**Kick-off: miniature pneumatic linear slide**

We need a one-axis, two-position air slide for a company that runs its own small-parts assembly lines. The slides push and place parts in gaps where ordinary slides do not fit. Its own fitters do the repairs and it pays for every stoppage. They must be able to renew every air seal on the bench with hand tools, without disturbing the guide.

**Performance**
- Stroke 12.7 mm at 106 mm/s with a payload of 0.23 kg.
- Thrust 196 N outward at 7 bar; it must also run at 1.5 bar.
- Static loads from the tool: 111 N toward or away from the mounting face, 3.4 N m in roll, 2.3 N m in pitch or yaw. No free play.
- Each end position adjustable by at least 2.5 mm.
- 20 cycles a minute, two shifts a day, in a clean, dry hall.

**Space and mass**
- At most 55 mm long when retracted, 30 mm wide and 45 mm high. Air fittings may stand out a further 20 mm on one side.
- At most 150 g with fittings and sensor.

**What it connects to**
- Machine: four #4-40 screws on 19.05 x 22.4 mm, and two 3/32 inch dowels, one in each lengthwise row, staggered by 6.35 mm.
- Tool on the front: four #8-32 screws on 18.3 x 19.05 mm, with a 3/32 inch dowel midway along each 19.05 mm side.
- Tool on top: two #6-32 screws 23.8 mm apart and two 3/32 inch dowels 12.7 mm apart, in one line.
- Air: 4 mm tube from the machine's four-way valve, which has exhaust flow controls.
- Signal: 24 V DC when retracted, through a three-pin M8 connector.

We expect to build 1,200 a year. The aim is 180 dollars each, assembled and tested. Processes and suppliers are open.

The designer's answer:

## What the tool asks of air and guide

At 7 bar, 196 N needs 196 / 0.7 = 280 mm², a bore of 18.9 mm. A 3/4 inch bore (19.05 mm) gives 199.5 N, which leaves 3.5 N for friction, and the seals are likely to take about 20 N. So the bore is 20 mm: it has 314 mm² and gives 220 N, or 198 N after a tenth for friction. The payload weighs only 2.3 N, so the guide is sized by the tool's moments.

The fitters must reach the seals without touching the guide. The cylinder and the guide therefore share a body, but the cylinder comes apart by itself.

## Fitting both into 55 x 30 x 45 mm

| Choice | Option | At the brief's limits | Result |
|---|---|---|---|
| Layout | Cylinder behind guide | 38.1 + 37.5 = 75.6 mm, before the plate | Too long |
| | Cylinder below guide | 46 mm long, 41.9 mm high | Chosen |
| Bore | Two side by side | 2 x 14.1 + three 2 mm walls = 34 mm | Too wide |
| | One | 27 mm body | Chosen |
| Guide | Two 5 mm rods beside the bore, in plain bushes | 20 + 10 + four 1.5 mm walls = 36 mm; needs running clearance | Too wide, has play |
| | 3 mm balls in V tracks | About 5,500 MPa | Tracks dent |
| | 3 mm crossed rollers | About 2,000 MPa | Chosen |
| Ends | Piston lands on the closures | No adjustment | Misses 2.5 mm |
| | Pin between two screws | 3 mm at each end | Chosen |
| Body | Die casting | An assumed 15,000 dollar tool adds 12.50 to each of a year's slides; bore, slots and threads still need machining | Loses on price |
| | Milled bar | No tool | Chosen |

## Stops beside the thrust line

A hardened pin under the slide bar meets an M3 screw at each end. The screws lie 13.2 mm above the rod's axis, so at a stop the guide carries up to 220 x 13.2 = 2.9 N m of extra pitch. With the tool's 2.3 N m it must take 5.2 N m. That is the price of adjustable stops in a narrow body.

Thrust and payload arriving at 106 mm/s strike the pin with an estimated 535 N, still to be tested. The pin is 3.5 mm thick, and the force acts 2.8 mm from where its seat begins to support it: 535 x 2.8 / 4.21 = 356 MPa, moderate for a single blow on steel at 56 HRC. But the two stops bend the pin to and fro 19,200 times a day, so its fatigue at the edge of the seat must be worked out before release.

## Twelve rollers for 5.2 N m

Two rows of six rollers run 10.6 mm apart. At full stroke there are 21.4 mm between the parts that stop each cage. A strip of six takes 20.7 mm and a seventh roller would need 24 mm, so six is the most that fits.

The worst end roller carries an estimated 285 N, preload included. It touches 1.74 mm of flank, so the pressure is √(285 x 115,400 / (π x 1.5 x 1.74)) = 2,000 MPa. The usual static limit for rollers is 4,000 MPa. A ball works in both directions, so take half the load: (6 x 143 x 115,400² / 1.5²)^⅓ / π = 5,500 MPa, above the 4,200 MPa usual for balls.

In roll, each row takes 3,400 / 10.6 = 321 N. Three rollers at 45 degrees share it, 151 N each besides preload. The 111 N load falls on six: 111 / (6 x 0.707) = 26 N each.

Aluminium cannot bear such pressures; hardened steel can. A steel body is too heavy: an estimated 52 g in aluminium becomes 52 x 7.85 / 2.7 = 151 g. So four ground steel tracks are bonded into an aluminium body and bar. Three set screws behind one fixed track preload each roller to 30 N, which removes the play.

## A cylinder in 38.1 mm

From the front, the length goes to 2.05 mm of recess, 6.25 of rod guide, 0.4 of clearance, 12.7 of stroke, 11 of piston, 0.3 of clearance, 3.35 of rear cap and 2.05 of recess. The bore runs right through, so a hone can pass. Each closure is held by a retaining ring, which needs no screws in the thin walls. The bore's axis lies 14.1 mm above the mounting face, so that the ring grooves keep 0.4 mm of wall to the switch grooves and 0.7 mm to the stop screws.

At 106 mm/s the cylinder moves 314 x 106 = 33 cm³/s. Through the 1 mm airways that is 42 m/s, an easy flow. The airways are kept small to limit the speed if a flow control is left open.

The 4.76 mm rod only pushes and pulls. Its seat in the plate is 5.2 mm wide, so it finds its own centre.

## Tying bar and rod together

The tool plate joins the rod to the bar. At the extended stop, thrust and pitch load the lower of two M3 screws with (220 x 27.8 + 2,300) x 9.6 / (9.6² + 3.7²) = 763 N. Tightened to 1.3 N m, it clamps with about 2,170 N. Even if the whole 535 N blow came at the rod's height, the same sum would give 1,557 N. Two 2 mm dowels 8.4 mm apart could take the whole roll moment: 3,400 / 8.4 = 405 N each, or 129 MPa in shear.

## Pieces

| Piece | Material | Process and what it asks |
|---|---|---|
| Body | Aluminium 6061-T6 | Milled from bar; straight slots; bore honed, hard anodised, polished |
| Tool plate, slide bar | Aluminium 6061-T6 | Milled, hard anodised |
| Moving tracks | 100Cr6 | Milled, hardened through, ground; relief under the V |
| Fixed tracks | 16MnCr5 | Milled, V case-hardened, ground; end threads stay soft |
| Stop pin | 100Cr6 | Turned, flats milled, hardened, ground |
| Piston rod | Stainless 303 | Turned, ground, polished |
| Piston | Aluminium 6061-T6 | Turned; outside, grooves and socket in one chucking |
| Rod guide, rear cap | Aluminium 6061-T6 | Turned, hard anodised |
| Rod bush | Phosphor bronze | Turned, pressed in |

Bought: roller strips, nitrile seals, magnet ring, retaining rings, dowels, screws, washer, elbows, switch, cable tie, markers and label. The piston's U-cups, 15 x 20 x 2.4 mm, may have to be moulded to order.

## Air and signal lines

Two swivel elbows take the 4 mm tubes on one side. Air at the rear port extends the slide. On the other side, a 4 mm round switch in a groove senses the piston's magnet when retracted. Its 0.5 m lead ends in an M8 plug. A second groove takes another switch.

## Build once, reseal often

1. Bond the pin and moving tracks into the bar, and the fixed tracks into the body with their front end screws.
2. Lower the bar in, slide in the roller strips, set and lock the preload, fit the rear end screws, let the guide cure, and fit the washer.
3. Fit the stop screws and rear cap, then the piston and rod from the front, then the rod guide.
4. Fit the plate, set the stops, and add elbows and switch.

To reseal, the fitter removes the plate and the front ring. Guide, seal and bush come out as one cartridge, which is replaced whole because the bush is pressed in over the seal. The piston follows. The rear cap has its own ring and is pushed out through the empty bore. Flats on the rod take a thin 4 mm spanner. The roller guide stays untouched.

## Check against the brief

| Target | Verdict |
|---|---|
| Stroke 12.7 mm | Met: 15.7 mm between the stop screws, less 3 mm of pin |
| 106 mm/s with 0.23 kg | To be tested |
| 196 N outward | To be tested: 220 N less a tenth for friction is 198 N, so the thrust must be measured, as only 2 N is left over |
| Runs at 1.5 bar | To be tested: 47 N before friction |
| 111 N, 3.4 N m, 2.3 N m | To be tested: rollers and plate joint hold on the sums above; the 1.8 mm lip over the fixed tracks is estimated at 0.61 of yield |
| No free play | To be tested: preload removes it when built, but wear is unknown |
| Ends adjustable 2.5 mm | Met: 3 mm each |
| 20 cycles a minute, two shifts | To be tested for wear, once the pin's fatigue is worked out |
| 55 x 30 x 45 mm | Met: 46 x 27 x 41.9 mm |
| Fittings within 20 mm | Met: 16.3 mm |
| 150 g | Met: 138 g, and about 6 g more for the switch's 0.5 m lead |
| Seals renewed without disturbing the guide | Met: the rod seal comes with its cartridge |
| Machine, tool, air and signal connections | Met: #4-40 on 19.05 x 22.4 mm, #8-32 on 18.3 x 19.05 mm, #6-32 at 23.8 mm, each with its 3/32 inch dowels; 4 mm elbows; three-pin M8 plug |
| 180 dollars | Not costed: parts, assembly and test are still to be priced; served by milled bar without tooling and by bought roller strips |

Weak spots that stay open:

- **Flow controls are essential.** Without them the blow rises to an estimated 800 to 1,000 N, and the mouth of the pin's seat beds in. The seat must be strengthened, or a fixed restrictor added at each port.
- **The guide cannot be renewed.** Its tracks are bonded and preloaded once, so a worn guide means a new slide. The buyer, whose fitters do the repairs, must be asked whether that will do.
- **The cages can creep.** End screws and a washer push them back.
- **The guide is open.** It relies on grease and a clean hall.
- **The front stop is reached through the plate.** A tool that covers the hole must come off first; ask the buyer whether its tools can leave it clear.

design.py (build123d, millimetres) builds the pieces and their assembly, and ends with product, the parts list, where each made piece names the folder of its shop programs. Its other words: bodies: what moves as one, the first standing still; joins: how the copies of a body hold; joints: a tree, each at 0 in the pose drawn; flexible: thin and springy; stops: copies that meet at the end of a range; couples: gears, screws, belts and cables; cables: drawn only; order: each copy with the way it comes from, and how far; show: about six seconds of the product at work; planet: wheels on a carrier; in_place: wound, tied or threaded where it sits; yearly: how many are made in a year; spec: the ratings, loads, sizes and flows of such a product; drives: what moves each axis; tools: tool points with their payload. Part 1 of 2:

FILE: design.py
"""Miniature pneumatic slide: 20 mm bore, 1/2 inch stroke, on two rows of crossed rollers.

It lies on its side. X runs from the front of the body to its rear, Y from the mounting face
to the slide bar, Z from the switch side to the port side.
"""
import math

from build123d import *


# Threads: major diameter and pitch
UNC_4, UNC_6, UNC_8, UNF_10 = (2.84, 0.635), (3.51, 0.794), (4.17, 0.794), (4.83, 0.794)
M1_6, M2, M2_5, M3 = (1.6, 0.35), (2, 0.4), (2.5, 0.45), (3, 0.5)
DOWEL_D = 2.4  # slip fit for a 3/32 inch dowel
ROD_TAP_DEPTH, END_TAP_DEPTH, BAR_END_TAP_DEPTH, BUTTON_TAP_DEPTH = 6.6, 3.2, 6.3, 5
EDGE = 0.25  # edge break
LEAD_IN = 0.3

# Travel
STROKE = 12.7
GAP = 1.5  # plate to body, retracted
POSE = 1.5

# Body
BODY_L, BODY_W, BODY_H = 38.1, 27, 38
BORE_D, BORE_Y = 20, 14.1  # high enough for the ring grooves to clear the lower switch groove
RECESS_D, RECESS_DEPTH = 21, 2.8  # takes a DIN 472 ring for 21 mm
RING_GROOVE_D, RING_GROOVE_W, RING_LAND = 22, 1.1, 0.9
CHANNEL_W, CHANNEL_Y = 11.6, 29.5
MOUNT_PITCH, MOUNT_ROWS, MOUNT_CSK, DOWEL_STAGGER = 19.05, 22.4, 3.3, 6.35  # for #4-40 UNC screws
MOUNT_DEPTH, DOWEL_DEPTH, PORT_DEPTH = 4.8, 2.5, 4.8
REAR_Y = 3  # lower row of the square pattern in the rear face
TOOLING_D, TOOLING_DEPTH, TOOLING_Y, TOOLING_SPAN = 2, 2, 23.8, 16
PORT_X, PORT_PITCH, PORT_Y = 8.8, 23.4, 23.9  # for #10-32 UNF fittings
AIRWAY_D, AIRWAY_Y, AIRWAY_DEPTH = 1, 23, 10.5  # narrow, to hold the slide under 0.45 m/s if the flow controls are left off
AIRWAY_OUT = (1.1, 0.3)  # from the front and the rear port, beyond the reach of the piston's seals
UNDERCUT_X, UNDERCUT_L, UNDERCUT_ANGLE = 6.8, 2.4, 14  # sinks the front airway's mouth below the lips as the piston goes in
SWITCH_GROOVE_D, SWITCH_GROOVE_IN, SWITCH_SLOT_W = 4.1, 2.1, 3  # C-slots for 4 mm round switches
SWITCH_YS = (6.9, 21.3)  # the lower slot clears mounting screws that go in to their full depth

# Guide
GUIDE_Y, ROW_Z = 34, 5.3  # the lines of the roller centres
ROLLER_D, ROLLER_L, ROLLER_PITCH, ROLLERS = 3, 2.9, 3.3, 6  # for a rated moment on top of the stops' own couple
TRACK_H, TRACK_PLAY, TRACK_GAP = 4.4, 0.02, 0.8  # in H8 grooves; retaining compound fills the play
END_PLAY = 0.1  # by which a track is short of its seat, so that plate, washer and end screws clamp on bar and body
RELIEF_D, RELIEF_BELOW, V_FLARE = 1, 0.1, 0.25  # grinding relief under the root of each V, and the lead-in at its ends
MOVING_TRACK_T, FIXED_TRACK_T = 2.6, 4.4
END_SCREW_Z, END_HEAD_D, END_HEAD_H, END_SCREW_L = 8.8, 5.5, 1, 2.5  # the head covers the V, and stops the cage
END_SEAT_D, END_SEAT_DEPTH = 6, 1.1
CAGE_SQUARE, CAGE_T, CAGE_H, CAGE_END, CAGE_PLAY = 2.8, 0.6, 5.6, 0.55, 0.1
PRELOAD_PITCH, PRELOAD_ROOM, PRELOAD_L = 13, 0.1, 3
PRELOAD_LOCK_IN, PRELOAD_LOCK_L, PRELOAD_LOCK_CSK, PRELOAD_LOCK_ANGLE = 1.95, 2, 3, 120

# Stops
STOP_Y, STOP_SCREW_L = 27.3, 10  # each screw goes 3 further in and keeps 5.7 of thread
PIN_D, PIN_L, PIN_AT, PIN_PLAY = 3.5, 11, 26.8, 0.02  # PIN_AT from the bar's front end; retaining compound fills the play
PIN_FLATS, PIN_FLAT_L, PIN_RUN_OUT_R = 3, 2.7, 2  # the stop screws meet it face to face; the flats run out without a notch
STOP_SLOT_W, STOP_SLOT_Y, STOP_SLOT_OVER, PIN_CLEAR = 4.1, 25.5, 1.3, 0.4
STOP_LOCK_X, STOP_LOCK_L, STOP_LOCK_TIP = (6.2, 29.3), 4, 1.5
STOP_LOCK_WAY_D, STOP_LOCK_WAY_DEPTH = 2.7, 5

# Slide bar
BAR_L, BAR_W, BAR_T, TOP_Y, BAR_CLEAR = 37.5, 12.4, 3.7, 41.9, 0.3
BAR_HOLES_AT, BAR_TAP_PITCH, BAR_DOWEL_PITCH = 21.1, 23.8, 12.7  # for #6-32 UNC screws
BAR_TAP_DEPTH, BAR_CSK = 4.2, 4.3
BAR_SCREW_Y = (32.3, 38.2)
PLATE_DOWEL_D, PLATE_DOWEL_L, PLATE_DOWEL_IN = 2, 8, 4.5  # m6 in the bar's H7 holes; how far each stands in the bar
PLATE_DOWEL_SLIP_D = 2.03  # H7 in the plate, which slips on and off both dowels
PLATE_DOWEL_Y, PLATE_DOWEL_SPAN, PLATE_DOWEL_ROOM = 39.9, 8.4, 0.3
WASHER_Y, WASHER_D, WASHER_BORE, WASHER_T, BUTTON_L = 34.2, 9, 3.2, 0.8, 5  # the washer covers the Vs, and stops the cages

# Tool plate
PLATE_T, PLATE_W, PLATE_Y, PLATE_CORNER = 6.35, 26.4, 1.3, 0.7
POCKET_DEPTH, POCKET_PLAY, POCKET_R = 0.8, 0.15, 2  # anodising takes a third of the play
TOOL_HOLES_Y, TOOL_PITCH_Y, TOOL_PITCH_Z = 24.5, 19.05, 18.3  # for #8-32 UNC screws
TOOL_CBORE_D = 6.6
TOOL_CBORE_DEPTH = 2
ACCESS_D = 2.5  # for the key of the front stop screw
ROD_SEAT_D, ROD_SEAT_DEPTH = 5.2, 0.5  # lets the rod find its own centre
CAP_SCREW_L, CBORE_DEPTH = 8, 3.3  # for the cap screws of rod, piston and bar
M3_CLEAR_D, M3_CBORE_D, M2_5_CLEAR_D, M2_5_CBORE_D = 3.2, 6, 2.9, 5.2
BAR_CBORE_W, BAR_CBORE_DEPTH = 5.8, 3.1  # one slot for the heads of both bar screws

# Cylinder
ROD_D, ROD_L, ROD_CHAMFER, ROD_CHAMFER_L = 4.76, 27.4, 0.2, 0.7  # 3/16 inch rod
ROD_FLATS, ROD_FLAT_AT, ROD_FLAT_L = 4, 0.8, 2.5  # for a thin 4 mm spanner; they stay ahead of the rod seal
PISTON_D, PISTON_L, PISTON_LAND, SOCKET_D, PISTON_SOCKET = 19.75, 11, 1, 4.8, 4
SOCKET_RING_BORE, SOCKET_GROOVE_D, SOCKET_GROOVE_AT = 4.5, 6.3, 1.3  # the O-ring between rod and piston
CUP_GROOVE_D, CUP_GROOVE_W, CUP_W, LIP = 15, 2.6, 2.4, 0.2  # for U-cups 3/32 inch high
MAGNET_BORE, MAGNET_D, MAGNET_W, MAGNET_GROOVE_W, MAGNET_SPLIT = 15, 19.3, 2, 2.2, 0.3
FLANGE_D, FLANGE_T, SPIGOT_D = 20.85, 0.75, 19.92
O_RING_BORE, O_RING_CORD, O_GROOVE_D, O_GROOVE_W = 18.5, 1, 18.4, 1.4
CAP_L, CAP_GROOVE_AT, GUIDE_L, GUIDE_GROOVE_AT = 3.35, 1.3, 6.25, 1.6
NOSE_D, NOSE_L, ROD_CLEAR_D = 10.5, 1.3, 5
GUIDE_CHAMFER = 1.3  # lets the air past from the front airway
BUSH_D, BUSH_L, BUSH_BORE, BUSH_PRESS = 9, 4, 4.82, 0.04  # in an H7 seat, which closes its bore by 0.01
ROD_SEAL_D = 7.94  # 5/16 inch
RING_T, RING_BORE, RING_OFFSET, RING_MOUTH = 1, 18.3, 0.45, 5.2
LUG_D, LUG_HOLE, LUG_CIRCLE, LUG_SPREAD = 3.8, 2, 17.4, 48

# Elbows, for 4 mm or 5/32 inch tube
ELBOW_TURNS = (21, 5)
GASKET_D, GASKET_T = 7.6, 0.7  # as squeezed under the hexagon
HEX_AF, HEX_CORNERS, HEX_H, STUD_H, STUD_THREAD_L = 7, 7.7, 5.7, 7.7, 4
SWIVEL_D, SWIVEL_L, ELBOW_BORE, TUBE_D = 4.6, 2, 2.5, 4
NECK_D, ELBOW_RISE, BARREL_D, BARREL_FROM, BARREL_TO = 6.9, 3.7, 8.3, 5, 13.5
RIB_W, RIB_OUT, RIB_R, RIB_EDGE = 1.8, 3.75, 2.8, 0.25
GATE_AT, GATE_W, GATE_L, GATE_DEPTH = 7.2, 0.9, 1.6, 0.15  # dimple on the barrel
BUTTON_D, BUTTON_T, BUTTON_TO, SLEEVE_D, COLLET_D, COLLET_L = 7.8, 1.4, 16.1, 5.6, 7, 3
BARB_L = 0.8  # holds the button behind the collet

# Switch and its lead
SWITCH_D, SWITCH_L, SWITCH_X, SWITCH_SCREW_AT, SWITCH_SCREW_L = 4, 22, 15, 2.5, 4
LEAD_D = 2.7
PLUG_AT, PLUG_TURN = (84.5, 28.8, 4.7), 35
BOOT_D, BOOT_L, GRIP_D, GRIP_L = 5, 10, 9.4, 9
PANEL_AT, PANEL_L, PANEL_W, PANEL_DEPTH = 15, 6.4, 2.8, 0.4  # sunk in the top and the bottom of the grip
DIMPLES_AT, DIMPLE_D, DIMPLE_DEPTH = (3.1, 7.3), 0.7, 0.4  # on the boot
INSERT_GAP, NUT_L, SHELL_D, SHELL_L = 1, 3.5, 8, 4.5  # mates with an M8 x 1 socket to IEC 61076-2-104
CONTACT_D, CONTACT_CIRCLE, CONTACT_L, CONTACT_IN = 1, 3.4, 7, 3
TIE_AT, TIE_BORE, TIE_T, TIE_W, TIE_TURN = (59.8, 20.8, 5.8), 6.7, 0.9, 2.4, -3
TIE_HEAD, TIE_HEAD_TURN, TIE_TAIL = (4.4, 4.6, 3.4), 30, 0.6
LONG_MARKER = ((49.2, 54.7, 9), (46.5, 34.8, 9.5))
SHORT_MARKER = ((62.7, 21.4, 7.6), (74.4, 22, 7.1))
MARKER_D = 3.4
LABEL_L, LABEL_W, LABEL_R, LABEL_T, LABEL_AT = 22.2, 12.7, 3.2, 0.1, (19.7, 6.85)

# Sizes that follow from those above
SIDE = BODY_W / 2
PORT_XS = (PORT_X, PORT_X + PORT_PITCH)
AIRWAY_XS = (PORT_XS[0] - AIRWAY_OUT[0], PORT_XS[1] + AIRWAY_OUT[1])
UNDERCUT_D = BORE_D + 2 * UNDERCUT_L * math.tan(math.radians(UNDERCUT_ANGLE))
MOUNT_HOLES = [(BODY_L / 2 + i * MOUNT_PITCH / 2, k * MOUNT_ROWS / 2) for i in (-1, 1) for k in (-1, 1)]  # x, z
MOUNT_DOWELS = [(BODY_L / 2 - k * DOWEL_STAGGER / 2, k * MOUNT_ROWS / 2) for k in (-1, 1)]
REAR_TAPS = [(REAR_Y, MOUNT_ROWS / 2), (REAR_Y + MOUNT_ROWS, -MOUNT_ROWS / 2)]  # y, z
REAR_DOWELS = [(y, -z) for y, z in REAR_TAPS]
TOOLING_HOLES = [(TOOLING_Y, k * TOOLING_SPAN / 2) for k in (-1, 1)]
SWITCH_Z = SWITCH_GROOVE_IN - SIDE
PRELOAD_XS = [BODY_L / 2 + k * PRELOAD_PITCH for k in (-1, 0, 1)]
MOVING_FACE, FIXED_FACE = ROW_Z - TRACK_GAP / 2, ROW_Z + TRACK_GAP / 2
WEB_Z, SLOT_Z = MOVING_FACE - MOVING_TRACK_T, FIXED_FACE + FIXED_TRACK_T
V_DEPTH = ROLLER_D / math.sqrt(2) - TRACK_GAP / 2
MOVING_TRACK_L, FIXED_TRACK_L = BAR_L - END_PLAY, BODY_L - 2 * END_SEAT_DEPTH - END_PLAY
CAGE_L = (ROLLERS - 1) * ROLLER_PITCH + ROLLER_D + CAGE_PLAY + 2 * CAGE_END
ROLLER_SEATS = [((k - (ROLLERS - 1) / 2) * ROLLER_PITCH, (0, (-1) ** k, 1)) for k in range(ROLLERS)]  # x in the cage, axis
BAR_TOP, BAR_BOTTOM = TOP_Y - GUIDE_Y, CHANNEL_Y + BAR_CLEAR - GUIDE_Y  # from the roller line
BAR_TAPS = [BAR_HOLES_AT + k * BAR_TAP_PITCH / 2 for k in (-1, 1)]
BAR_DOWELS = [BAR_HOLES_AT + k * BAR_DOWEL_PITCH / 2 for k in (-1, 1)]
PLATE_DOWELS = [(PLATE_DOWEL_Y, k * PLATE_DOWEL_SPAN / 2) for k in (-1, 1)]  # y, z
PLATE_DOWEL_DEPTH = PLATE_DOWEL_L - PLATE_DOWEL_IN + PLATE_DOWEL_ROOM
PIN_Y = STOP_SLOT_Y + PIN_CLEAR
PIN_DEPTH = PIN_Y + PIN_L - GUIDE_Y - BAR_BOTTOM
REAR_STOP_X = -GAP - POCKET_DEPTH + PIN_AT + PIN_FLATS / 2
FRONT_STOP_X = REAR_STOP_X - PIN_FLATS - STROKE
STOP_SLOT_X = (FRONT_STOP_X - STOP_SLOT_OVER, REAR_STOP_X + STOP_SLOT_OVER)
TOOL_HOLES = [(TOOL_HOLES_Y - BORE_Y + i * TOOL_PITCH_Y / 2, k * TOOL_PITCH_Z / 2) for i in (-1, 1) for k in (-1, 1)]  # y, z
TOOL_DOWELS = [(TOOL_HOLES_Y - BORE_Y, k * TOOL_PITCH_Z / 2) for k in (-1, 1)]
POCKET_Y = CHANNEL_Y - POCKET_R / 2 - BORE_Y
CLOSURE_X = RECESS_DEPTH - FLANGE_T  # outer face of either flange, from its end of the body
STOP_LOCK_DEPTH = SIDE - M3[0] / 2 - STOP_LOCK_TIP + 0.7

START = (Align.CENTER, Align.CENTER, Align.MIN)


def face_at(origin, normal):
    """A working plane on a face, its normal pointing out of the metal."""
    return Plane(origin=origin, z_dir=normal)


def tapped_hole(thread, depth, csk=None):
    """A blind thread at each current location, and its tap drill 1.5 pitches deeper."""
    d, pitch = thread
    CounterSinkHole(d / 2, (csk or d + 0.4) / 2, depth, 90)
    Hole(tap_drill(thread) / 2, drill_depth(thread, depth))


def tap_drill(thread):
    return round((thread[0] - thread[1]) * 20) / 20


def drill_depth(thread, depth):
    return round(depth + 1.5 * thread[1] + 0.05, 1)


def dowel_hole(depth, d=DOWEL_D):
    CounterSinkHole(d / 2, d / 2 + 0.1, depth, 90)
    Hole(d / 2 - 0.1, depth + 0.5)


def make_body():
    """Origin: the middle of the front edge of the mounting face."""
    with BuildPart() as body:
        Box(BODY_L, BODY_H, BODY_W, align=(Align.MIN, Align.MIN, Align.CENTER))
        chamfer(body.edges(), EDGE)

        # Channel, T slot for the fixed tracks, bore and switch grooves run right through
        with BuildSketch(Plane.YZ):
            with Locations((CHANNEL_Y, 0)):
                Rectangle(BODY_H, CHANNEL_W, align=(Align.MIN, Align.CENTER))
            with Locations((GUIDE_Y, -PRELOAD_ROOM / 2)):
                Rectangle(TRACK_H, 2 * SLOT_Z + PRELOAD_ROOM)
            with Locations((BORE_Y, 0)):
                Circle(BORE_D / 2)
            with Locations(*[(y, SWITCH_Z) for y in SWITCH_YS]):
                Circle(SWITCH_GROOVE_D / 2)
                Rectangle(SWITCH_SLOT_W, SWITCH_GROOVE_D, align=(Align.CENTER, Align.MAX))
        extrude(amount=BODY_L, mode=Mode.SUBTRACT)
        with BuildSketch(Plane.YZ):
            with Locations((BODY_H, 0)):
                Trapezoid(CHANNEL_W + 2 * LEAD_IN, LEAD_IN, 45, rotation=90, align=(Align.CENTER, Align.MIN))
        extrude(amount=BODY_L, mode=Mode.SUBTRACT)

        # Both ends: recess, ring groove, lead-ins and seats for the heads of the track end screws
        for x, out in ((0, -1), (BODY_L, 1)):
            with Locations(face_at((x, BORE_Y, 0), (out, 0, 0))):
                CounterSinkHole(RECESS_D / 2, RECESS_D / 2 + EDGE, RECESS_DEPTH, 90)
            with Locations(face_at((x - out * RING_LAND, BORE_Y, 0), (-out, 0, 0))):
                Cylinder(RING_GROOVE_D / 2, RING_GROOVE_W, align=START, mode=Mode.SUBTRACT)
            with Locations(face_at((x - out * RECESS_DEPTH, BORE_Y, 0), (-out, 0, 0))):
                Cone(BORE_D / 2 + LEAD_IN, BORE_D / 2, LEAD_IN, align=START, mode=Mode.SUBTRACT)
            with Locations(*[face_at((x, GUIDE_Y, k * END_SCREW_Z), (out, 0, 0)) for k in (-1, 1)]):
                Hole(END_SEAT_D / 2, END_SEAT_DEPTH)
        with Locations(*[face_at((BODY_L, y, SWITCH_Z), (1, 0, 0)) for y in SWITCH_YS]):
            CounterSinkHole(SWITCH_GROOVE_D / 2, SWITCH_GROOVE_D / 2 + EDGE, 1, 90)

        # Slot for the stop pin, the two stop screws and their locks
        with BuildSketch(Plane.XZ.offset(-STOP_SLOT_Y)):
            with Locations((sum(STOP_SLOT_X) / 2, 0)):
                SlotOverall(STOP_SLOT_X[1] - STOP_SLOT_X[0], STOP_SLOT_W)
        extrude(amount=STOP_SLOT_Y - CHANNEL_Y, mode=Mode.SUBTRACT)
        for x, out, depth in ((0, -1, FRONT_STOP_X), (BODY_L, 1, BODY_L - REAR_STOP_X)):
            with Locations(face_at((x, STOP_Y, 0), (out, 0, 0))):
                CounterSinkHole(M3[0] / 2, M3[0] / 2 + 0.2, depth, 90)
        with Locations(*[face_at((x, STOP_Y, -SIDE), (0, 0, -1)) for x in STOP_LOCK_X]):
            Hole(STOP_LOCK_WAY_D / 2, STOP_LOCK_WAY_DEPTH)
            Hole(M2_5[0] / 2, STOP_LOCK_DEPTH)
            Hole(tap_drill(M2_5) / 2, SIDE)

        # Preload screws and their locks
        with Locations(*[face_at((x, GUIDE_Y, -SIDE), (0, 0, -1)) for x in PRELOAD_XS]):
            CounterSinkHole(M3[0] / 2, M3[0] / 2 + 0.2, SIDE - SLOT_Z, 90)
        with Locations(*[face_at((x, BODY_H, PRELOAD_LOCK_IN - SIDE), (0, 1, 0)) for x in PRELOAD_XS]):
            CounterSinkHole(M2[0] / 2, PRELOAD_LOCK_CSK / 2, BODY_H - GUIDE_Y, PRELOAD_LOCK_ANGLE)

        # Ports, the airways to the bore, and the undercut that the front one opens into
        with Locations(*[face_at((x, PORT_Y, SIDE), (0, 0, 1)) for x in PORT_XS]):
            tapped_hole(UNF_10, PORT_DEPTH)
        with Locations(*[face_at((x, AIRWAY_Y, SIDE), (0, 0, 1)) for x in AIRWAY_XS]):
            Hole(AIRWAY_D / 2, AIRWAY_DEPTH)
        with Locations(face_at((UNDERCUT_X, BORE_Y, 0), (1, 0, 0))):
            Cone(UNDERCUT_D / 2, BORE_D / 2, UNDERCUT_L, align=START, mode=Mode.SUBTRACT)

        # Mounting face; the row on the switch side opens into the groove
        with Locations(*[face_at((x, 0, z), (0, -1, 0)) for x, z in MOUNT_HOLES]):
            tapped_hole(UNC_4, MOUNT_DEPTH, MOUNT_CSK)
        with Locations(*[face_at((x, 0, z), (0, -1, 0)) for x, z in MOUNT_DOWELS]):
            dowel_hole(DOWEL_DEPTH)

        # Rear face
        with Locations(*[face_at((BODY_L, y, z), (1, 0, 0)) for y, z in REAR_TAPS]):
            tapped_hole(UNC_4, MOUNT_DEPTH, MOUNT_CSK)
        with Locations(*[face_at((BODY_L, y, z), (1, 0, 0)) for y, z in REAR_DOWELS]):
            dowel_hole(DOWEL_DEPTH)
        with Locations(*[face_at((BODY_L, y, z), (1, 0, 0)) for y, z in TOOLING_HOLES]):
            CounterSinkHole(TOOLING_D / 2, TOOLING_D / 2 + 0.2, TOOLING_DEPTH, 90)
    return body.part


def make_tool_plate():
    """Origin: where the rod's axis meets the inner face."""
    with BuildPart() as plate:
        with Locations((0, PLATE_Y - BORE_Y, 0)):
            Box(PLATE_T, TOP_Y - PLATE_Y, PLATE_W, align=(Align.MAX, Align.MIN, Align.CENTER))
        chamfer(plate.edges().filter_by(Axis.X), PLATE_CORNER)
        chamfer(plate.edges().filter_by(Plane.YZ), EDGE)

        # Pocket for the slide bar, open at the top, and the two dowels that locate the plate on it
        with BuildSketch(Plane.YZ):
            with Locations((POCKET_Y, 0)):
                RectangleRounded(BODY_H, BAR_W + POCKET_PLAY, POCKET_R, align=(Align.MIN, Align.CENTER))
        extrude(amount=-POCKET_DEPTH, mode=Mode.SUBTRACT)
        with Locations(*[face_at((-POCKET_DEPTH, y - BORE_Y, z), (1, 0, 0)) for y, z in PLATE_DOWELS]):
            dowel_hole(PLATE_DOWEL_DEPTH, PLATE_DOWEL_SLIP_D)

        # Inner face
        with Locations(face_at((0, 0, 0), (1, 0, 0))):
            Hole(ROD_SEAT_D / 2, ROD_SEAT_DEPTH)
            Cone(ROD_SEAT_D / 2, ROD_SEAT_D / 2 + LEAD_IN, LEAD_IN, align=(Align.CENTER, Align.CENTER, Align.MAX), mode=Mode.SUBTRACT)
        with Locations(*[face_at((0, y, z), (1, 0, 0)) for y, z in TOOL_HOLES]):
            CounterBoreHole(UNC_8[0] / 2, TOOL_CBORE_D / 2, TOOL_CBORE_DEPTH, PLATE_T)
        with Locations(*[face_at((0, y, z), (1, 0, 0)) for y, z in TOOL_DOWELS]):
            Hole(DOWEL_D / 2, PLATE_T)
        with Locations(face_at((0, STOP_Y - BORE_Y, 0), (1, 0, 0))):
            Hole(ACCESS_D / 2, PLATE_T)

        # Tool face: the screws lie below it
        with Locations(face_at((-PLATE_T, 0, 0), (-1, 0, 0))):
            CounterBoreHole(M2_5_CLEAR_D / 2, M2_5_CBORE_D / 2, CBORE_DEPTH, PLATE_T)
        with BuildSketch(Plane.YZ.offset(-PLATE_T)):
            with Locations((sum(BAR_SCREW_Y) / 2 - BORE_Y, 0)):
                SlotCenterToCenter(BAR_SCREW_Y[1] - BAR_SCREW_Y[0], BAR_CBORE_W)
        extrude(amount=BAR_CBORE_DEPTH, mode=Mode.SUBTRACT)
        with Locations(*[face_at((-PLATE_T, y - BORE_Y, 0), (-1, 0, 0)) for y in BAR_SCREW_Y]):
            Hole(M3_CLEAR_D / 2, PLATE_T)
        with Locations(*[face_at((-PLATE_T, y, z), (-1, 0, 0)) for y, z in TOOL_HOLES]):
            CounterSinkHole(UNC_8[0] / 2, UNC_8[0] / 2 + 0.2, 1, 90)
    return plate.part


def make_slide_bar():
    """Origin: on the front end, midway between the roller rows."""
    with BuildPart() as bar:
        with BuildSketch(Plane.YZ):
            with Locations((BAR_TOP, 0)):
                Rectangle(BAR_T, BAR_W, align=(Align.MAX, Align.CENTER))
                Rectangle(BAR_TOP - BAR_BOTTOM, 2 * MOVING_FACE, align=(Align.MAX, Align.CENTER))
            with Locations(*[(0, k * (WEB_Z + MOVING_TRACK_T / 2)) for k in (-1, 1)]):
                Rectangle(TRACK_H, MOVING_TRACK_T, mode=Mode.SUBTRACT)
        extrude(amount=BAR_L)
        chamfer(bar.edges().filter_by(Axis.X).group_by(Axis.Y)[-1], EDGE)

        with Locations(*[face_at((x, BAR_TOP, 0), (0, 1, 0)) for x in BAR_TAPS]):
            tapped_hole(UNC_6, BAR_TAP_DEPTH, BAR_CSK)
        with Locations(*[face_at((x, BAR_TOP, 0), (0, 1, 0)) for x in BAR_DOWELS]):
            dowel_hole(DOWEL_DEPTH)
        with Locations(face_at((PIN_AT, BAR_BOTTOM, 0), (0, -1, 0))):
            CounterSinkHole((PIN_D + PIN_PLAY) / 2, PIN_D / 2 + LEAD_IN, PIN_DEPTH, 90)
            Hole(PIN_D / 2 - 0.1, PIN_DEPTH + 0.5)
        with Locations(*[face_at((0, y - GUIDE_Y, 0), (-1, 0, 0)) for y in BAR_SCREW_Y]):
            tapped_hole(M3, BAR_END_TAP_DEPTH)
        with Locations(*[face_at((0, y - GUIDE_Y, z), (-1, 0, 0)) for y, z in PLATE_DOWELS]):
            dowel_hole(PLATE_DOWEL_IN, PLATE_DOWEL_D)
        with Locations(face_at((BAR_L, WASHER_Y - GUIDE_Y, 0), (1, 0, 0))):
            tapped_hole(M3, BUTTON_TAP_DEPTH)
    return bar.part


def plain_track(length, thickness):
    """The face lies at Z 0, with the 90 degree V, its relief and a lead-in at each end cut into it."""
    flare = V_DEPTH + V_FLARE
    with BuildPart() as track:
        with BuildSketch(Plane.YZ):
            Rectangle(TRACK_H - TRACK_PLAY, thickness, align=(Align.CENTER, Align.MAX))
            Rectangle(V_DEPTH * math.sqrt(2), V_DEPTH * math.sqrt(2), rotation=45, mode=Mode.SUBTRACT)
            with Locations((0, RELIEF_D / 2 - V_DEPTH - RELIEF_BELOW)):
                Circle(RELIEF_D / 2, mode=Mode.SUBTRACT)
        extrude(amount=length)
        chamfer(track.edges().group_by(Axis.Z)[0], LEAD_IN)
        with Locations((0, 0, -flare), (length, 0, -flare)):
            Cone(0, flare, flare, rotation=(0, 0, 90), align=START, mode=Mode.SUBTRACT)
    return track.part


def make_moving_track():
    return plain_track(MOVING_TRACK_L, MOVING_TRACK_T)


def make_fixed_track():
    with BuildPart() as track:
        add(plain_track(FIXED_TRACK_L, FIXED_TRACK_T))
        with Locations(*[face_at((x, 0, FIXED_FACE - END_SCREW_Z), (out, 0, 0)) for x, out in ((0, -1), (FIXED_TRACK_L, 1))]):
            tapped_hole(M1_6, END_TAP_DEPTH, M1_6[0] + 0.1)
    return track.part


def flats(across, start, length):
    """Two flats on a round about the Z axis, facing along X."""
    with Locations(*[(k * across, 0, start) for k in (-1, 1)]):
        Box(across, 2 * across, length, align=START, mode=Mode.SUBTRACT)


def make_stop_pin():
    """Origin: the middle of its free end."""
    with BuildPart() as stop:
        Cylinder(PIN_D / 2, PIN_L, align=START)
        chamfer(stop.edges().filter_by(GeomType.CIRCLE), EDGE)
        with BuildSketch(Plane.XZ):
            with Locations(*[(k * (PIN_FLATS / 2 + PIN_RUN_OUT_R), 0) for k in (-1, 1)]):
                SlotCenterToCenter(2 * PIN_FLAT_L, 2 * PIN_RUN_OUT_R, rotation=90)
        extrude(amount=PIN_D, both=True, mode=Mode.SUBTRACT)
    return stop.part


def make_piston_rod():
    """Origin: the middle of the end toward the tool plate."""
    with BuildPart() as rod:
        with BuildSketch(Plane.XZ):
            r, end = ROD_D / 2, ROD_D / 2 - ROD_CHAMFER
            Polygon((0, 0), (end, 0), (r, ROD_CHAMFER_L), (r, ROD_L - ROD_CHAMFER_L), (end, ROD_L), (0, ROD_L), align=None)
        revolve(axis=Axis.Z)
        flats(ROD_FLATS, ROD_FLAT_AT, ROD_FLAT_L)
        for size, z, out in ((M2_5, 0, -1), (M3, ROD_L, 1)):
            with Locations(face_at((0, 0, z), (0, 0, out))):
                tapped_hole(size, ROD_TAP_DEPTH, size[0] + 0.2)
    return rod.part


def groove(root_d, start, width):
    """An outside groove round the Z axis."""
    with BuildSketch(Plane.XZ) as cut:
        with Locations((root_d / 2, start)):
            Rectangle(BORE_D, width, align=Align.MIN)
    return cut.sketch


def make_piston():
    """Origin: the middle of the face toward the rod."""
    with BuildPart() as piston:
        Cylinder(PISTON_D / 2, PISTON_L, align=START)
        chamfer(piston.edges().filter_by(GeomType.CIRCLE), LEAD_IN)
        for start in (PISTON_LAND, PISTON_L - PISTON_LAND - CUP_GROOVE_W):
            revolve(groove(CUP_GROOVE_D, start, CUP_GROOVE_W), Axis.Z, mode=Mode.SUBTRACT)
        revolve(groove(MAGNET_BORE, (PISTON_L - MAGNET_GROOVE_W) / 2, MAGNET_GROOVE_W), Axis.Z, mode=Mode.SUBTRACT)
        with Locations((0, 0, PISTON_L)):
            CounterBoreHole(M3_CLEAR_D / 2, M3_CBORE_D / 2, CBORE_DEPTH, PISTON_L)
        with Locations(face_at((0, 0, 0), (0, 0, -1))):
            CounterSinkHole(SOCKET_D / 2, SOCKET_D / 2 + LEAD_IN, PISTON_SOCKET, 90)
        with Locations((0, 0, SOCKET_GROOVE_AT)):
            Cylinder(SOCKET_GROOVE_D / 2, O_GROOVE_W, align=START, mode=Mode.SUBTRACT)
    return piston.part


def make_rear_cap():
    """Origin: the middle of the outer face."""
    with BuildPart() as cap:
        Cylinder(SPIGOT_D / 2, CAP_L, align=START)
        chamfer(cap.edges().sort_by(Axis.Z)[-1], LEAD_IN)
        Cylinder(FLANGE_D / 2, FLANGE_T, align=START)
        revolve(groove(O_GROOVE_D, CAP_GROOVE_AT, O_GROOVE_W), Axis.Z, mode=Mode.SUBTRACT)
    return cap.part


def make_rod_guide():
    """Origin: the middle of the flange's outer face."""
    with BuildPart() as guide:
        with Locations((0, 0, -NOSE_L)):
            Cylinder(NOSE_D / 2, NOSE_L, align=START)
        Cylinder(SPIGOT_D / 2, GUIDE_L, align=START)
        chamfer(guide.edges().sort_by(Axis.Z)[-1], GUIDE_CHAMFER)
        Cylinder(FLANGE_D / 2, FLANGE_T, align=START)
        revolve(groove(O_GROOVE_D, GUIDE_GROOVE_AT, O_GROOVE_W), Axis.Z, mode=Mode.SUBTRACT)
        with Locations((0, 0, GUIDE_L)):
            CounterSinkHole(BUSH_D / 2, BUSH_D / 2 + LEAD_IN, BUSH_L, 90)
            Hole(ROD_SEAL_D / 2, BUSH_L + CUP_GROOVE_W)
            Hole(ROD_CLEAR_D / 2, GUIDE_L + NOSE_L)
    return guide.part


def make_rod_bush():
    with BuildPart() as bush:
        Cylinder((BUSH_D + BUSH_PRESS) / 2, BUSH_L, align=START)
        Cylinder(BUSH_BORE / 2, BUSH_L, align=START, mode=Mode.SUBTRACT)
        chamfer(bush.edges().filter_by(GeomType.CIRCLE), LEAD_IN)
    return bush.part


# Bought parts


def make_cage():
    """A square bar that fills the Vs, with a fin in each gap. Its pockets wrap each roller's side, and the fins its two ends."""
    with BuildPart() as cage:
        with BuildSketch(Plane.YZ):
            Rectangle(CAGE_SQUARE, CAGE_SQUARE, rotation=45)
            Rectangle(CAGE_H, CAGE_T)
        extrude(amount=CAGE_L / 2, both=True)
        with Locations(*[face_at((x, 0, 0), axis) for x, axis in ROLLER_SEATS]):
            Cylinder((ROLLER_D + CAGE_PLAY) / 2, ROLLER_L + CAGE_PLAY, mode=Mode.SUBTRACT)
    return cage.part


def u_cup(bore, outside, width):
    """A lip seal, heel at 0 and open toward +Z. The lips are drawn free, LIP beyond what they seal on."""
    inner, outer = bore / 2, outside / 2
    lip = (outer - inner) * 0.3
    with BuildPart() as cup:
        with BuildSketch(Plane.XZ):
            Polygon((inner + 0.05, 0), (outer - 0.05, 0), (outer + LIP, width), (outer + LIP - lip, width),
                    ((inner + outer) / 2, width / 2), (inner - LIP + lip, width), (inner - LIP, width), align=None)
        revolve(axis=Axis.Z)
    return cup.part


def ring(bore, outside, length):
    with BuildPart() as part:
        with BuildSketch():
            Circle(outside / 2)
            Circle(bore / 2, mode=Mode.SUBTRACT)
        extrude(amount=length)
    return part.part


def make_magnet_ring():
    """Split, to open over the piston's lands."""
    with BuildPart() as magnet:
        add(ring(MAGNET_BORE, MAGNET_D, MAGNET_W))
        Box(MAGNET_D, MAGNET_SPLIT, MAGNET_W, align=(Align.MIN, Align.CENTER, Align.MIN), mode=Mode.SUBTRACT)
    return magnet.part


def o_ring(bore):
    with BuildPart() as part:
        Torus((bore + O_RING_CORD) / 2, O_RING_CORD / 2)
    return part.part


def make_retaining_ring():
    """DIN 472 21 x 1, as it sits in its groove."""
    with BuildPart() as clip:
        with BuildSketch():
            Circle(RING_GROOVE_D / 2)
            with Locations((0, RING_OFFSET)):
                Circle(RING_BORE / 2, mode=Mode.SUBTRACT)
            with PolarLocations(LUG_CIRCLE / 2, 2, 90 - LUG_SPREAD / 2, LUG_SPREAD, endpoint=True):
                Circle(LUG_D / 2)
                Circle(LUG_HOLE / 2, mode=Mode.SUBTRACT)
            Polygon((0, 0), *[(k * RING_MOUTH / 2, RING_GROOVE_D / 2 + 1) for k in (1, -1)], align=None, mode=Mode.SUBTRACT)
        extrude(amount=RING_T)
    return clip.part


def pin(d, length, edge):
    with BuildPart() as part:
        Cylinder(d / 2, length, align=START)
        chamfer(part.edges().filter_by(GeomType.CIRCLE), edge)
    return part.part


def screw(d, length, key, head_d=0, head_h=0, crown=0, tip=0):
    """A socket screw: the shank points to -Z. Without a head it is a set screw, with a soft tip if it has one."""
    with BuildPart() as part:
        with Locations((0, 0, -length)):
            Cylinder(d / 2, length, align=START)
        chamfer(part.edges().sort_by(Axis.Z)[0], 0.12 * d)
        if tip:
            with Locations((0, 0, -length - tip)):
                Cylinder(0.3 * d, tip, align=START)
        if head_d:
            Cylinder(head_d / 2, head_h, align=START)
            fillet(part.edges().sort_by(Axis.Z)[-1], crown or 0.08 * d)
        with BuildSketch(Plane.XY.offset(head_h)):
            RegularPolygon(key / 2, 6, major_radius=False)
        extrude(amount=-0.55 * (head_h or min(d, length)), mode=Mode.SUBTRACT)
    return part.part


def make_elbow_stud():
    """Origin: under the hexagon."""
    with BuildPart() as stud:
        Cylinder(HEX_CORNERS / 2, HEX_H + 0.4, align=START)
        chamfer(stud.edges().sort_by(Axis.Z)[-1], 0.4)
        with BuildSketch():
            RegularPolygon(HEX_AF / 2, 6, major_radius=False, rotation=30)
        extrude(amount=STUD_H, mode=Mode.INTERSECT)
        Cylinder(NECK_D / 2, STUD_H, align=START)
        Cylinder(SWIVEL_D / 2, STUD_H + SWIVEL_L, align=START)
        with Locations((0, 0, -STUD_THREAD_L)):
            Cylinder(UNF_10[0] / 2, STUD_THREAD_L, align=START)
        Hole(ELBOW_BORE / 2)
    return stud.part


def elbow_rib():
    """Runs up the back of the neck and over the bend."""
    with BuildPart() as rib:
        with BuildSketch(Plane.YZ) as side:
            with Locations((-RIB_OUT, 0)):
                Rectangle(RIB_OUT + BARREL_FROM + 1, ELBOW_RISE + RIB_OUT, align=Align.MIN)
            fillet(side.vertices().group_by(Axis.Y)[-1].sort_by(Axis.X)[0], RIB_R)
        extrude(amount=RIB_W / 2, both=True)
        fillet([e for e in rib.edges().filter_by(Plane.YZ) if e.center().Z > 0.1 and e.center().Y < BARREL_FROM], RIB_EDGE)
        Box(RIB_W, BARREL_TO, ELBOW_RISE, align=(Align.CENTER, Align.MIN, Align.MIN), mode=Mode.SUBTRACT)
    return rib.part


def make_elbow_body():
    """Origin: the foot of the neck. The tube enters from +Y."""
    outlet = face_at((0, 0, ELBOW_RISE), (0, 1, 0))
    with BuildPart() as elbow:
        with BuildSketch(Plane.XZ) as neck:
            Rectangle(NECK_D / 2, ELBOW_RISE + NECK_D / 2, align=Align.MIN)
            fillet(neck.vertices().group_by(Axis.Y)[-1].sort_by(Axis.X)[-1], NECK_D / 2 - 0.1)
        revolve(axis=Axis.Z)
        with Locations(outlet):
            Cylinder(NECK_D / 2 - 0.03, BARREL_FROM, align=START)
        with Locations(outlet.offset(BARREL_FROM)):
            add(pin(BARREL_D, BARREL_TO - BARREL_FROM, 0.25))
        add(elbow_rib())
        with BuildSketch(Plane.XY.offset(ELBOW_RISE + BARREL_D / 2)):
            with Locations((0, GATE_AT)):
                Ellipse(GATE_W / 2, GATE_L / 2)
        extrude(amount=-GATE_DEPTH, mode=Mode.SUBTRACT)
        Cylinder(SWIVEL_D / 2, SWIVEL_L, align=START, mode=Mode.SUBTRACT)
        Cylinder(ELBOW_BORE / 2, ELBOW_RISE + ELBOW_BORE / 2, align=START, mode=Mode.SUBTRACT)
        with Locations(outlet.offset(BARREL_TO)):
            Hole(COLLET_D / 2, COLLET_L)
            Hole(TUBE_D / 2, BARREL_TO - NECK_D / 2)
            Hole(ELBOW_BORE / 2 - 0.1, BARREL_TO)
    return elbow.part


def make_release_button():
    """Origin: the inner end of its sleeve."""
    length = BUTTON_TO - BARREL_TO + COLLET_L
    with BuildPart() as button:
        with Locations((0, 0, length - BUTTON_T)):
            Cylinder(BUTTON_D / 2, BUTTON_T, align=START)
        fillet(button.edges().filter_by(GeomType.CIRCLE), 0.3)
        Cylinder(SLEEVE_D / 2, length, align=START)
        Cylinder(COLLET_D / 2 - 0.2, BARB_L, align=START)
        with Locations((0, 0, length)):
            CounterSinkHole(TUBE_D / 2, TUBE_D / 2 + 0.25, length, 90)
    return button.part


def make_switch():
    """Origin: the middle of its nose; the rib lies in the mouth of the groove."""
    with BuildPart() as switch:
        with BuildSketch(Plane.YZ):
            Circle(SWITCH_D / 2)
            Rectangle(SWITCH_SLOT_W - 0.1, SWITCH_GROOVE_IN - 0.1, align=(Align.CENTER, Align.MAX))
        extrude(amount=SWITCH_L)
        with Locations((SWITCH_SCREW_AT, 0, 0)):
            Hole(M2[0] / 2)
    return switch.part


def make_plug():
    """The moulding of the M8 plug. Origin: where the lead enters; the pins point to +Z."""
    cone_l, cone_d = BOOT_L - 2, GRIP_D - 1.6
    with BuildPart() as plug:
        with BuildSketch(Plane.XZ):
            Polygon((0, 0), (BOOT_D / 2 - 0.3, 0), (BOOT_D / 2, 0.3), (cone_d / 2, cone_l), (cone_d / 2, cone_l + 0.6), (cone_d / 2 + 0.2, cone_l + 0.8),
                    (cone_d / 2 + 0.2, BOOT_L), (GRIP_D / 2, BOOT_L + 0.8), (GRIP_D / 2, BOOT_L + GRIP_L), (0, BOOT_L + GRIP_L), align=None)
        revolve(axis=Axis.Z)
        # Flutes in the grip
        with BuildSketch(Plane.XY.offset(BOOT_L)):
            with PolarLocations(GRIP_D / 2, 4, 45):
                Rectangle(1.1, 2.8)
        extrude(amount=GRIP_L, mode=Mode.SUBTRACT)
        # Sunk panels on the grip, and dimples on the boot
        with Locations(*[face_at((k * GRIP_D / 2, 0, PANEL_AT), (k, 0, 0)) for k in (-1, 1)]):
            Box(PANEL_L, PANEL_W, 2 * PANEL_DEPTH, mode=Mode.SUBTRACT)
        with Locations(*[face_at((k * (BOOT_D + (cone_d - BOOT_D) * z / cone_l) / 2, 0, z), (k, 0, 0)) for k in (-1, 1) for z in DIMPLES_AT]):
            Cylinder(DIMPLE_D / 2, 2 * DIMPLE_DEPTH, mode=Mode.SUBTRACT)
        # Slots that let the boot bend
        for k, turn in enumerate((0, 90, 0)):
            with BuildSketch(Plane.XY.offset(1.7 + 2 * k)):
                Circle(GRIP_D / 2)
                Circle(LEAD_D / 2 + 0.6 + 0.3 * k, mode=Mode.SUBTRACT)
                Rectangle(GRIP_D, 1.2, rotation=turn, mode=Mode.SUBTRACT)
            extrude(amount=0.8, mode=Mode.SUBTRACT)
    return plug.part


def make_plug_insert():
    """Origin: on the end of the moulding."""
    length = INSERT_GAP + NUT_L + SHELL_L + 0.4
    with BuildPart() as insert:
        Cylinder(GRIP_D / 2 - 0.4, INSERT_GAP, align=START)
        Cylinder(SHELL_D / 2 - 0.9, length, align=START)
        with Locations((0, 0, length)):
            Hole(SHELL_D / 2 - 1.4, SHELL_L)
            with PolarLocations(CONTACT_CIRCLE / 2, 3, 90, 180, endpoint=True):
                Hole(CONTACT_D / 2, SHELL_L + CONTACT_IN)
    return insert.part


def make_plug_shell():
    with BuildPart() as shell:
        Cylinder(GRIP_D / 2, NUT_L, align=START)
        chamfer(shell.edges().filter_by(GeomType.CIRCLE), 0.3)
        Box(GRIP_D - 0.6, GRIP_D, NUT_L, align=START, mode=Mode.INTERSECT)
        Cylinder(SHELL_D / 2, NUT_L + SHELL_L, align=START)
        with BuildSketch(Plane.XZ):
            with Locations(*[(SHELL_D / 2, NUT_L + 0.8 + k) for k in range(4)]):
                Polygon((-0.15, 0), (0.1, -0.7), (0.1, 0.7), align=None)
        revolve(axis=Axis.Z, mode=Mode.SUBTRACT)
        Hole(SHELL_D / 2 - 0.9)
    return shell.part


def make_cable_tie():
    """Drawn tight round four strands; its tail is cut off just outside its head."""
    head = Rot(TIE_HEAD_TURN, 0, 0) * Pos(0, -TIE_BORE / 2 - LEAD_IN - TIE_HEAD[1] / 2, 0)
    with BuildPart() as tie:
        with Locations(head):
            Box(*TIE_HEAD)
        fillet(tie.edges(), 0.4)
        with Locations(head * Pos(0, -TIE_HEAD[1] / 2, 0)):
            Box(TIE_W + 0.4, 3, 2, mode=Mode.SUBTRACT)
        with Locations(head * Pos(0, -TIE_HEAD[1] / 2 - TIE_TAIL, -TIE_T / 3)):
            Box(TIE_W, TIE_HEAD[1], TIE_T, align=(Align.CENTER, Align.MIN, Align.CENTER))
        with BuildSketch(Plane.YZ):
            Circle(TIE_BORE / 2 + TIE_T)
            Circle(TIE_BORE / 2, mode=Mode.SUBTRACT)
        extrude(amount=TIE_W / 2, both=True)
    return tie.part


def make_label():
    with BuildPart() as label:
        with BuildSketch():
            RectangleRounded(LABEL_L, LABEL_W, LABEL_R)
        extrude(amount=LABEL_T)
    return label.part


def at(x, y, z=0, toward=(0, 0, 1)):
    """A place on the slide, z counted from its middle plane, with the piece's Z axis pointing toward."""
    return Location(Plane(origin=(x, y, SIDE + z), z_dir=toward, x_dir=(0, 1, 0) if toward[0] else (1, 0, 0)))


def between(a, b):
    return Location(Plane(origin=a, z_dir=Vector(b) - Vector(a)))

FRONT, REAR, UP, DOWN, SWITCH_SIDE = (-1, 0, 0), (1, 0, 0), (0, 1, 0), (0, -1, 0), (0, 0, -1)
PLATE_X = -GAP - POSE
BAR_X = PLATE_X - POCKET_DEPTH
ROD_X = PLATE_X - ROD_SEAT_DEPTH
PISTON_X = ROD_X + ROD_L - PISTON_SOCKET
CAGE_X = (END_SEAT_DEPTH + BAR_L - GAP - POCKET_DEPTH - POSE) / 2  # extended, it lies midway between its two end stops
STUDS = [at(x, PORT_Y, SIDE + GASKET_T) for x in PORT_XS]
ELBOWS = [stud * Pos(0, 0, STUD_H) * Rot(0, 0, turn) for stud, turn in zip(STUDS, ELBOW_TURNS)]
OUTLETS = [elbow * Pos(0, BARREL_TO - COLLET_L, ELBOW_RISE) * Rot(-90, 0, 0) for elbow in ELBOWS]
PLUG = Pos(PLUG_AT) * Rot(0, 0, PLUG_TURN) * Rot(0, 90, 0)
PLUG_END = PLUG * Pos(0, 0, BOOT_L + GRIP_L)
PIN_SEAT = PLUG_END * Pos(0, 0, INSERT_GAP + NUT_L + 0.4 - CONTACT_IN)

if __name__ == "__main__":
    moving_track, fixed_track, cage = make_moving_track(), make_fixed_track(), make_cage()
    roller = pin(ROLLER_D, ROLLER_L, 0.1)
    end_screw = screw(M1_6[0], END_SCREW_L, 1.3, END_HEAD_D, END_HEAD_H, 0.4)
    piston_seal, end_ring, retaining_ring = u_cup(CUP_GROOVE_D, BORE_D, CUP_W), o_ring(O_RING_BORE), make_retaining_ring()
    stop_screw, preload_screw = screw(M3[0], STOP_SCREW_L, 1.5), screw(M3[0], PRELOAD_L, 1.5)
    stop_lock = screw(M2_5[0], STOP_LOCK_L, 1.3, tip=STOP_LOCK_TIP)
    preload_lock = screw(M2[0], PRELOAD_LOCK_L, 0.9)
    cap_screw, plate_dowel = screw(M3[0], CAP_SCREW_L, 2.5, 5.5, 3), pin(PLATE_DOWEL_D, PLATE_DOWEL_L, 0.2)
    gasket, stud, elbow, button = ring(UNF_10[0], GASKET_D, GASKET_T), make_elbow_stud(), make_elbow_body(), make_release_button()
    collet, contact = ring(SLEEVE_D, COLLET_D, COLLET_L - BARB_L + 0.2), pin(CONTACT_D, CONTACT_L, 0.2)

    assembly = Compound(children=[
        at(0, 0) * make_body(),  # Body-1
        at(CLOSURE_X, BORE_Y, 0, REAR) * make_rod_guide(),  # Rod guide-1
        at(CLOSURE_X + GUIDE_L - BUSH_L, BORE_Y, 0, REAR) * make_rod_bush(),  # Rod bush-1
        at(CLOSURE_X + GUIDE_L - BUSH_L - CUP_GROOVE_W, BORE_Y, 0, REAR) * u_cup(ROD_D, ROD_SEAL_D, CUP_W),  # Rod seal-1
        at(BODY_L - CLOSURE_X, BORE_Y, 0, FRONT) * make_rear_cap(),  # Rear cap-1
        at(CLOSURE_X + GUIDE_GROOVE_AT + O_GROOVE_W / 2, BORE_Y, 0, REAR) * end_ring,  # O-ring-1
        at(BODY_L - CLOSURE_X - CAP_GROOVE_AT - O_GROOVE_W / 2, BORE_Y, 0, REAR) * end_ring,  # O-ring-2
        at(RING_LAND + RING_GROOVE_W, BORE_Y, 0, FRONT) * retaining_ring,  # Retaining ring-1
        at(BODY_L - RING_LAND - RING_GROOVE_W, BORE_Y, 0, REAR) * retaining_ring,  # Retaining ring-2
        at(END_SEAT_DEPTH + END_PLAY / 2, GUIDE_Y, -FIXED_FACE) * fixed_track,  # Fixed track-1
        at(END_SEAT_DEPTH + END_PLAY / 2, GUIDE_Y, FIXED_FACE, SWITCH_SIDE) * fixed_track,  # Fixed track-2
        *[at(x, GUIDE_Y, k * END_SCREW_Z, way) * end_screw for x, way in ((END_SEAT_DEPTH, FRONT), (BODY_L - END_SEAT_DEPTH, REAR)) for k in (-1, 1)],  # End screw
        *[at(x, GUIDE_Y, -SLOT_Z - PRELOAD_L, SWITCH_SIDE) * preload_screw for x in PRELOAD_XS],  # Preload screw
        *[at(x, GUIDE_Y + M3[0] / 2 + PRELOAD_LOCK_L, PRELOAD_LOCK_IN - SIDE, UP) * preload_lock for x in PRELOAD_XS],  # Preload lock
        at(FRONT_STOP_X - STOP_SCREW_L, STOP_Y, 0, FRONT) * stop_screw,  # Stop screw-1
        at(REAR_STOP_X + STOP_SCREW_L, STOP_Y, 0, REAR) * stop_screw,  # Stop screw-2
        *[at(x, STOP_Y, -M3[0] / 2 - STOP_LOCK_TIP - STOP_LOCK_L, SWITCH_SIDE) * stop_lock for x in STOP_LOCK_X],  # Stop lock
        *[at(CAGE_X, GUIDE_Y, k * ROW_Z) * cage for k in (-1, 1)],  # Cage
        *[at(CAGE_X + x, GUIDE_Y, k * ROW_Z, axis) * Pos(0, 0, -ROLLER_L / 2) * roller for k in (-1, 1) for x, axis in ROLLER_SEATS],  # Roller
        at(PLATE_X, BORE_Y) * make_tool_plate(),  # Tool plate-1
        at(BAR_X, GUIDE_Y) * make_slide_bar(),  # Slide bar-1
        at(BAR_X + END_PLAY / 2, GUIDE_Y, -MOVING_FACE, SWITCH_SIDE) * moving_track,  # Moving track-1
        at(BAR_X + END_PLAY / 2, GUIDE_Y, MOVING_FACE) * moving_track,  # Moving track-2
        at(BAR_X + PIN_AT, PIN_Y, 0, UP) * make_stop_pin(),  # Stop pin-1
        at(BAR_X + BAR_L, WASHER_Y, 0, REAR) * ring(WASHER_BORE, WASHER_D, WASHER_T),  # Track washer-1
        at(BAR_X + BAR_L + WASHER_T, WASHER_Y, 0, REAR) * screw(M3[0], BUTTON_L, 2, 5.7, 1.65, 1.4),  # Button screw-1
        *[at(BAR_X + PLATE_DOWEL_IN, y, z, FRONT) * plate_dowel for y, z in PLATE_DOWELS],  # Plate dowel
        *[at(PLATE_X - PLATE_T + BAR_CBORE_DEPTH, y, 0, FRONT) * cap_screw for y in BAR_SCREW_Y],  # Bar screw
        at(PLATE_X - PLATE_T + CBORE_DEPTH, BORE_Y, 0, FRONT) * screw(M2_5[0], CAP_SCREW_L, 2, 4.5, 2.5),  # Rod screw-1
        at(ROD_X, BORE_Y, 0, REAR) * make_piston_rod(),  # Piston rod-1
        at(PISTON_X, BORE_Y, 0, REAR) * make_piston(),  # Piston-1
        at(PISTON_X + SOCKET_GROOVE_AT + O_GROOVE_W / 2, BORE_Y, 0, REAR) * o_ring(SOCKET_RING_BORE),  # Piston O-ring-1
        at(PISTON_X + PISTON_L - CBORE_DEPTH, BORE_Y, 0, REAR) * cap_screw,  # Piston screw-1
        at(PISTON_X + PISTON_LAND + CUP_GROOVE_W, BORE_Y, 0, FRONT) * piston_seal,  # Piston seal-1
        at(PISTON_X + PISTON_L - PISTON_LAND - CUP_GROOVE_W, BORE_Y, 0, REAR) * piston_seal,  # Piston seal-2
        at(PISTON_X + (PISTON_L - MAGNET_W) / 2, BORE_Y, 0, REAR) * make_magnet_ring(),  # Magnet ring-1
        *[at(x, PORT_Y, SIDE) * gasket for x in PORT_XS],  # Port gasket
        *[place * stud for place in STUDS],  # Elbow stud
        *[place * elbow for place in ELBOWS],  # Elbow body
        *[place * Pos(0, 0, BARB_L) * collet for place in OUTLETS],  # Elbow collet
        *[place * button for place in OUTLETS],  # Release button
        at(SWITCH_X, SWITCH_YS[1], SWITCH_Z) * make_switch(),  # Switch-1
        at(SWITCH_X + SWITCH_SCREW_AT, SWITCH_YS[1], SWITCH_Z + SWITCH_GROOVE_D / 2 - SWITCH_SCREW_L, SWITCH_SIDE) * screw(M2[0], SWITCH_SCREW_L, 0.9),  # Switch screw-1
        PLUG * make_plug(),  # Plug-1
        PLUG_END * make_plug_insert(),  # Plug insert-1
        PLUG_END * Pos(0, 0, INSERT_GAP) * make_plug_shell(),  # Plug shell-1
        *[PIN_SEAT * Rot(0, 0, turn) * Pos(CONTACT_CIRCLE / 2, 0, 0) * contact for turn in (90, 180, 270)],  # Plug pin
        Pos(TIE_AT) * Rot(0, 0, TIE_TURN) * make_cable_tie(),  # Cable tie-1
        between(*LONG_MARKER) * ring(LEAD_D, MARKER_D, math.dist(*LONG_MARKER)),  # Long marker-1
        between(*SHORT_MARKER) * ring(LEAD_D, MARKER_D, math.dist(*SHORT_MARKER)),  # Short marker-1
        at(*LABEL_AT, SIDE) * make_label(),  # Label-1
    ])


def copies(name, first, last=None):
    return [f"{name}-{k}" for k in (range(first, last + 1) if last else range(1, first + 1))]


def thread(size, start, end, male=False):
    return {"male": male, "d": size[0], "pitch": size[1], "from": list(start), "to": list(end)}


def point(place, x=0, y=0, z=0):
    return [round(v, 2) for v in (place * Pos(x, y, z)).position]


def put(names, way, travel):
    return {"put": [names] if isinstance(names, str) else names, "from": list(way), "travel": travel}


def strand(angle):
    """Where one of the four strands passes through the tie."""
    r = TIE_BORE / 2 - LEAD_D / 2 - 0.05
    return tuple(point(Pos(TIE_AT) * Rot(0, 0, TIE_TURN) * Rot(angle, 0, 0), 0, r, 0))


def lead():
    """The switch's lead: three turns through the tie and the two markers, then the plug."""
    start = (SWITCH_X + SWITCH_L, SWITCH_YS[1], SWITCH_GROOVE_IN)
    way = [start, (41, 21.1, 2.1), (50.7, 20.1, 2.9), strand(250), (71.8, 24.3, 2.2), (81.8, 35.9, 1.4), (82.9, 47.2, 1.7), (78.4, 56, 1.4), (66.4, 62.1, 1.4),
           (50.5, 62.2, 1.4), (40.1, 55.5, 1.4), (38.4, 45.4, 1.5), (40.4, 36.5, 1.5), (41.3, 29.4, 2), (45.3, 24.8, 2.9), (51.8, 23, 4), strand(340),
           (70.7, 25.7, 5.4), (77, 32.3, 5.6), (79.8, 43.5, 6.3), (76.9, 55.5, 4.6), (65.9, 61.3, 4.3), (52.5, 59.5, 4.3), (42.8, 50.9, 4.5), (39.8, 40.4, 5),
           (41.6, 32.4, 6), (47, 26.7, 6.5), (52.2, 21.5, 7.1), strand(160), (68.4, 17.1, 5.8), (75.8, 19.5, 4.3), (80.5, 27.3, 3.2), (82.3, 40.3, 5), (81.1, 53.8, 6),
           (74.2, 62.5, 7.3), (63.7, 64.9, 7.6), (54.7, 62.9, 7.8), *LONG_MARKER, (48.1, 27.9, 9.4), (53.4, 23.3, 8.8), strand(70), *SHORT_MARKER, (79.3, 23.7, 6.4), PLUG_AT]
    straight = {start: REAR, PLUG_AT: tuple(Vector(1, 0, 0).rotate(Axis.Z, PLUG_TURN))}
    straight |= {end: tuple(Vector(b) - Vector(a)) for a, b in (LONG_MARKER, SHORT_MARKER) for end in (a, b)}
    straight |= {strand(angle): tuple(Vector(1, 0, 0).rotate(Axis.Z, TIE_TURN)) for angle in (70, 160, 250, 340)}
    ways = [Vector(straight.get(p) or Vector(way[k + 1]) - Vector(way[k - 1])).normalized() for k, p in enumerate(way)]
    return [["body", list(p), [round(v, 3) for v in d]] for p, d in zip(way, ways)]


ALUMINIUM, ANODISED, ANODISED_LIGHT = "aluminium 6061-T6", "#7d7354 anodised aluminium", "#9a917a anodised aluminium"
ELBOW = "push-in swivel elbow with gasket, #10-32 UNF to 5/32 inch (4 mm) tube, 10 bar"
SWITCH = "solid-state magnetic cylinder switch, 4 mm round, PNP 24 V DC 50 mA, short-circuit protected, with clamp screw, 0.5 m lead and 3-pin M8 plug"
ROLLER_STRIP = "crossed-roller cage strip, acetal, with 6 captive hardened rollers 3 x 2.9 at 3.3 pitch"
MOST_BAR, THRUST, PAYLOAD = 7, 196, 0.23  # bar, N, kg
PUSH = MOST_BAR / 10 * math.pi / 4 * BORE_D ** 2  # N, before friction
GUIDE_LOAD, ROLL, PITCH = 111, 3400, 2300  # N, N mm, N mm; yaw as pitch
KNOCK = 535  # N on a stop: full thrust, and the payload arriving at the rated speed
STOP_COUPLE = PUSH * (STOP_Y - BORE_Y)  # N mm of pitch that the guide carries at either stop, besides its ratings
OVERHANG = CAGE_X - PLATE_X + PLATE_T  # of the tool face, from the middle of the rollers
SLIDE = ["Tool plate-1", "Slide bar-1", *copies("Moving track", 2), "Stop pin-1", "Track washer-1", "Button screw-1", *copies("Plate dowel", 2), *copies("Bar screw", 2),
         "Rod screw-1", "Piston rod-1", "Piston-1", "Piston O-ring-1", "Piston screw-1", *copies("Piston seal", 2), "Magnet ring-1"]
ROWS = [copies("Roller", 1 + k * ROLLERS, (k + 1) * ROLLERS) for k in (0, 1)]
ROLLING = [(name, track, side, point(at(CAGE_X + x, GUIDE_Y, side * ROW_Z)), list(Vector(axis).normalized()))
           for row, track, side in zip(ROWS, copies("Fixed track", 2), (-1, 1)) for name, (x, axis) in zip(row, ROLLER_SEATS)]

product = {
    "name": "Miniature pneumatic slide, 20 bore x 12.7 stroke",
    "yearly": 1200,
    "pieces": {
        "Body": {"folder": "body", "material": ALUMINIUM, "finish": ANODISED},
        "Tool plate": {"folder": "tool_plate", "material": ALUMINIUM, "finish": ANODISED_LIGHT},
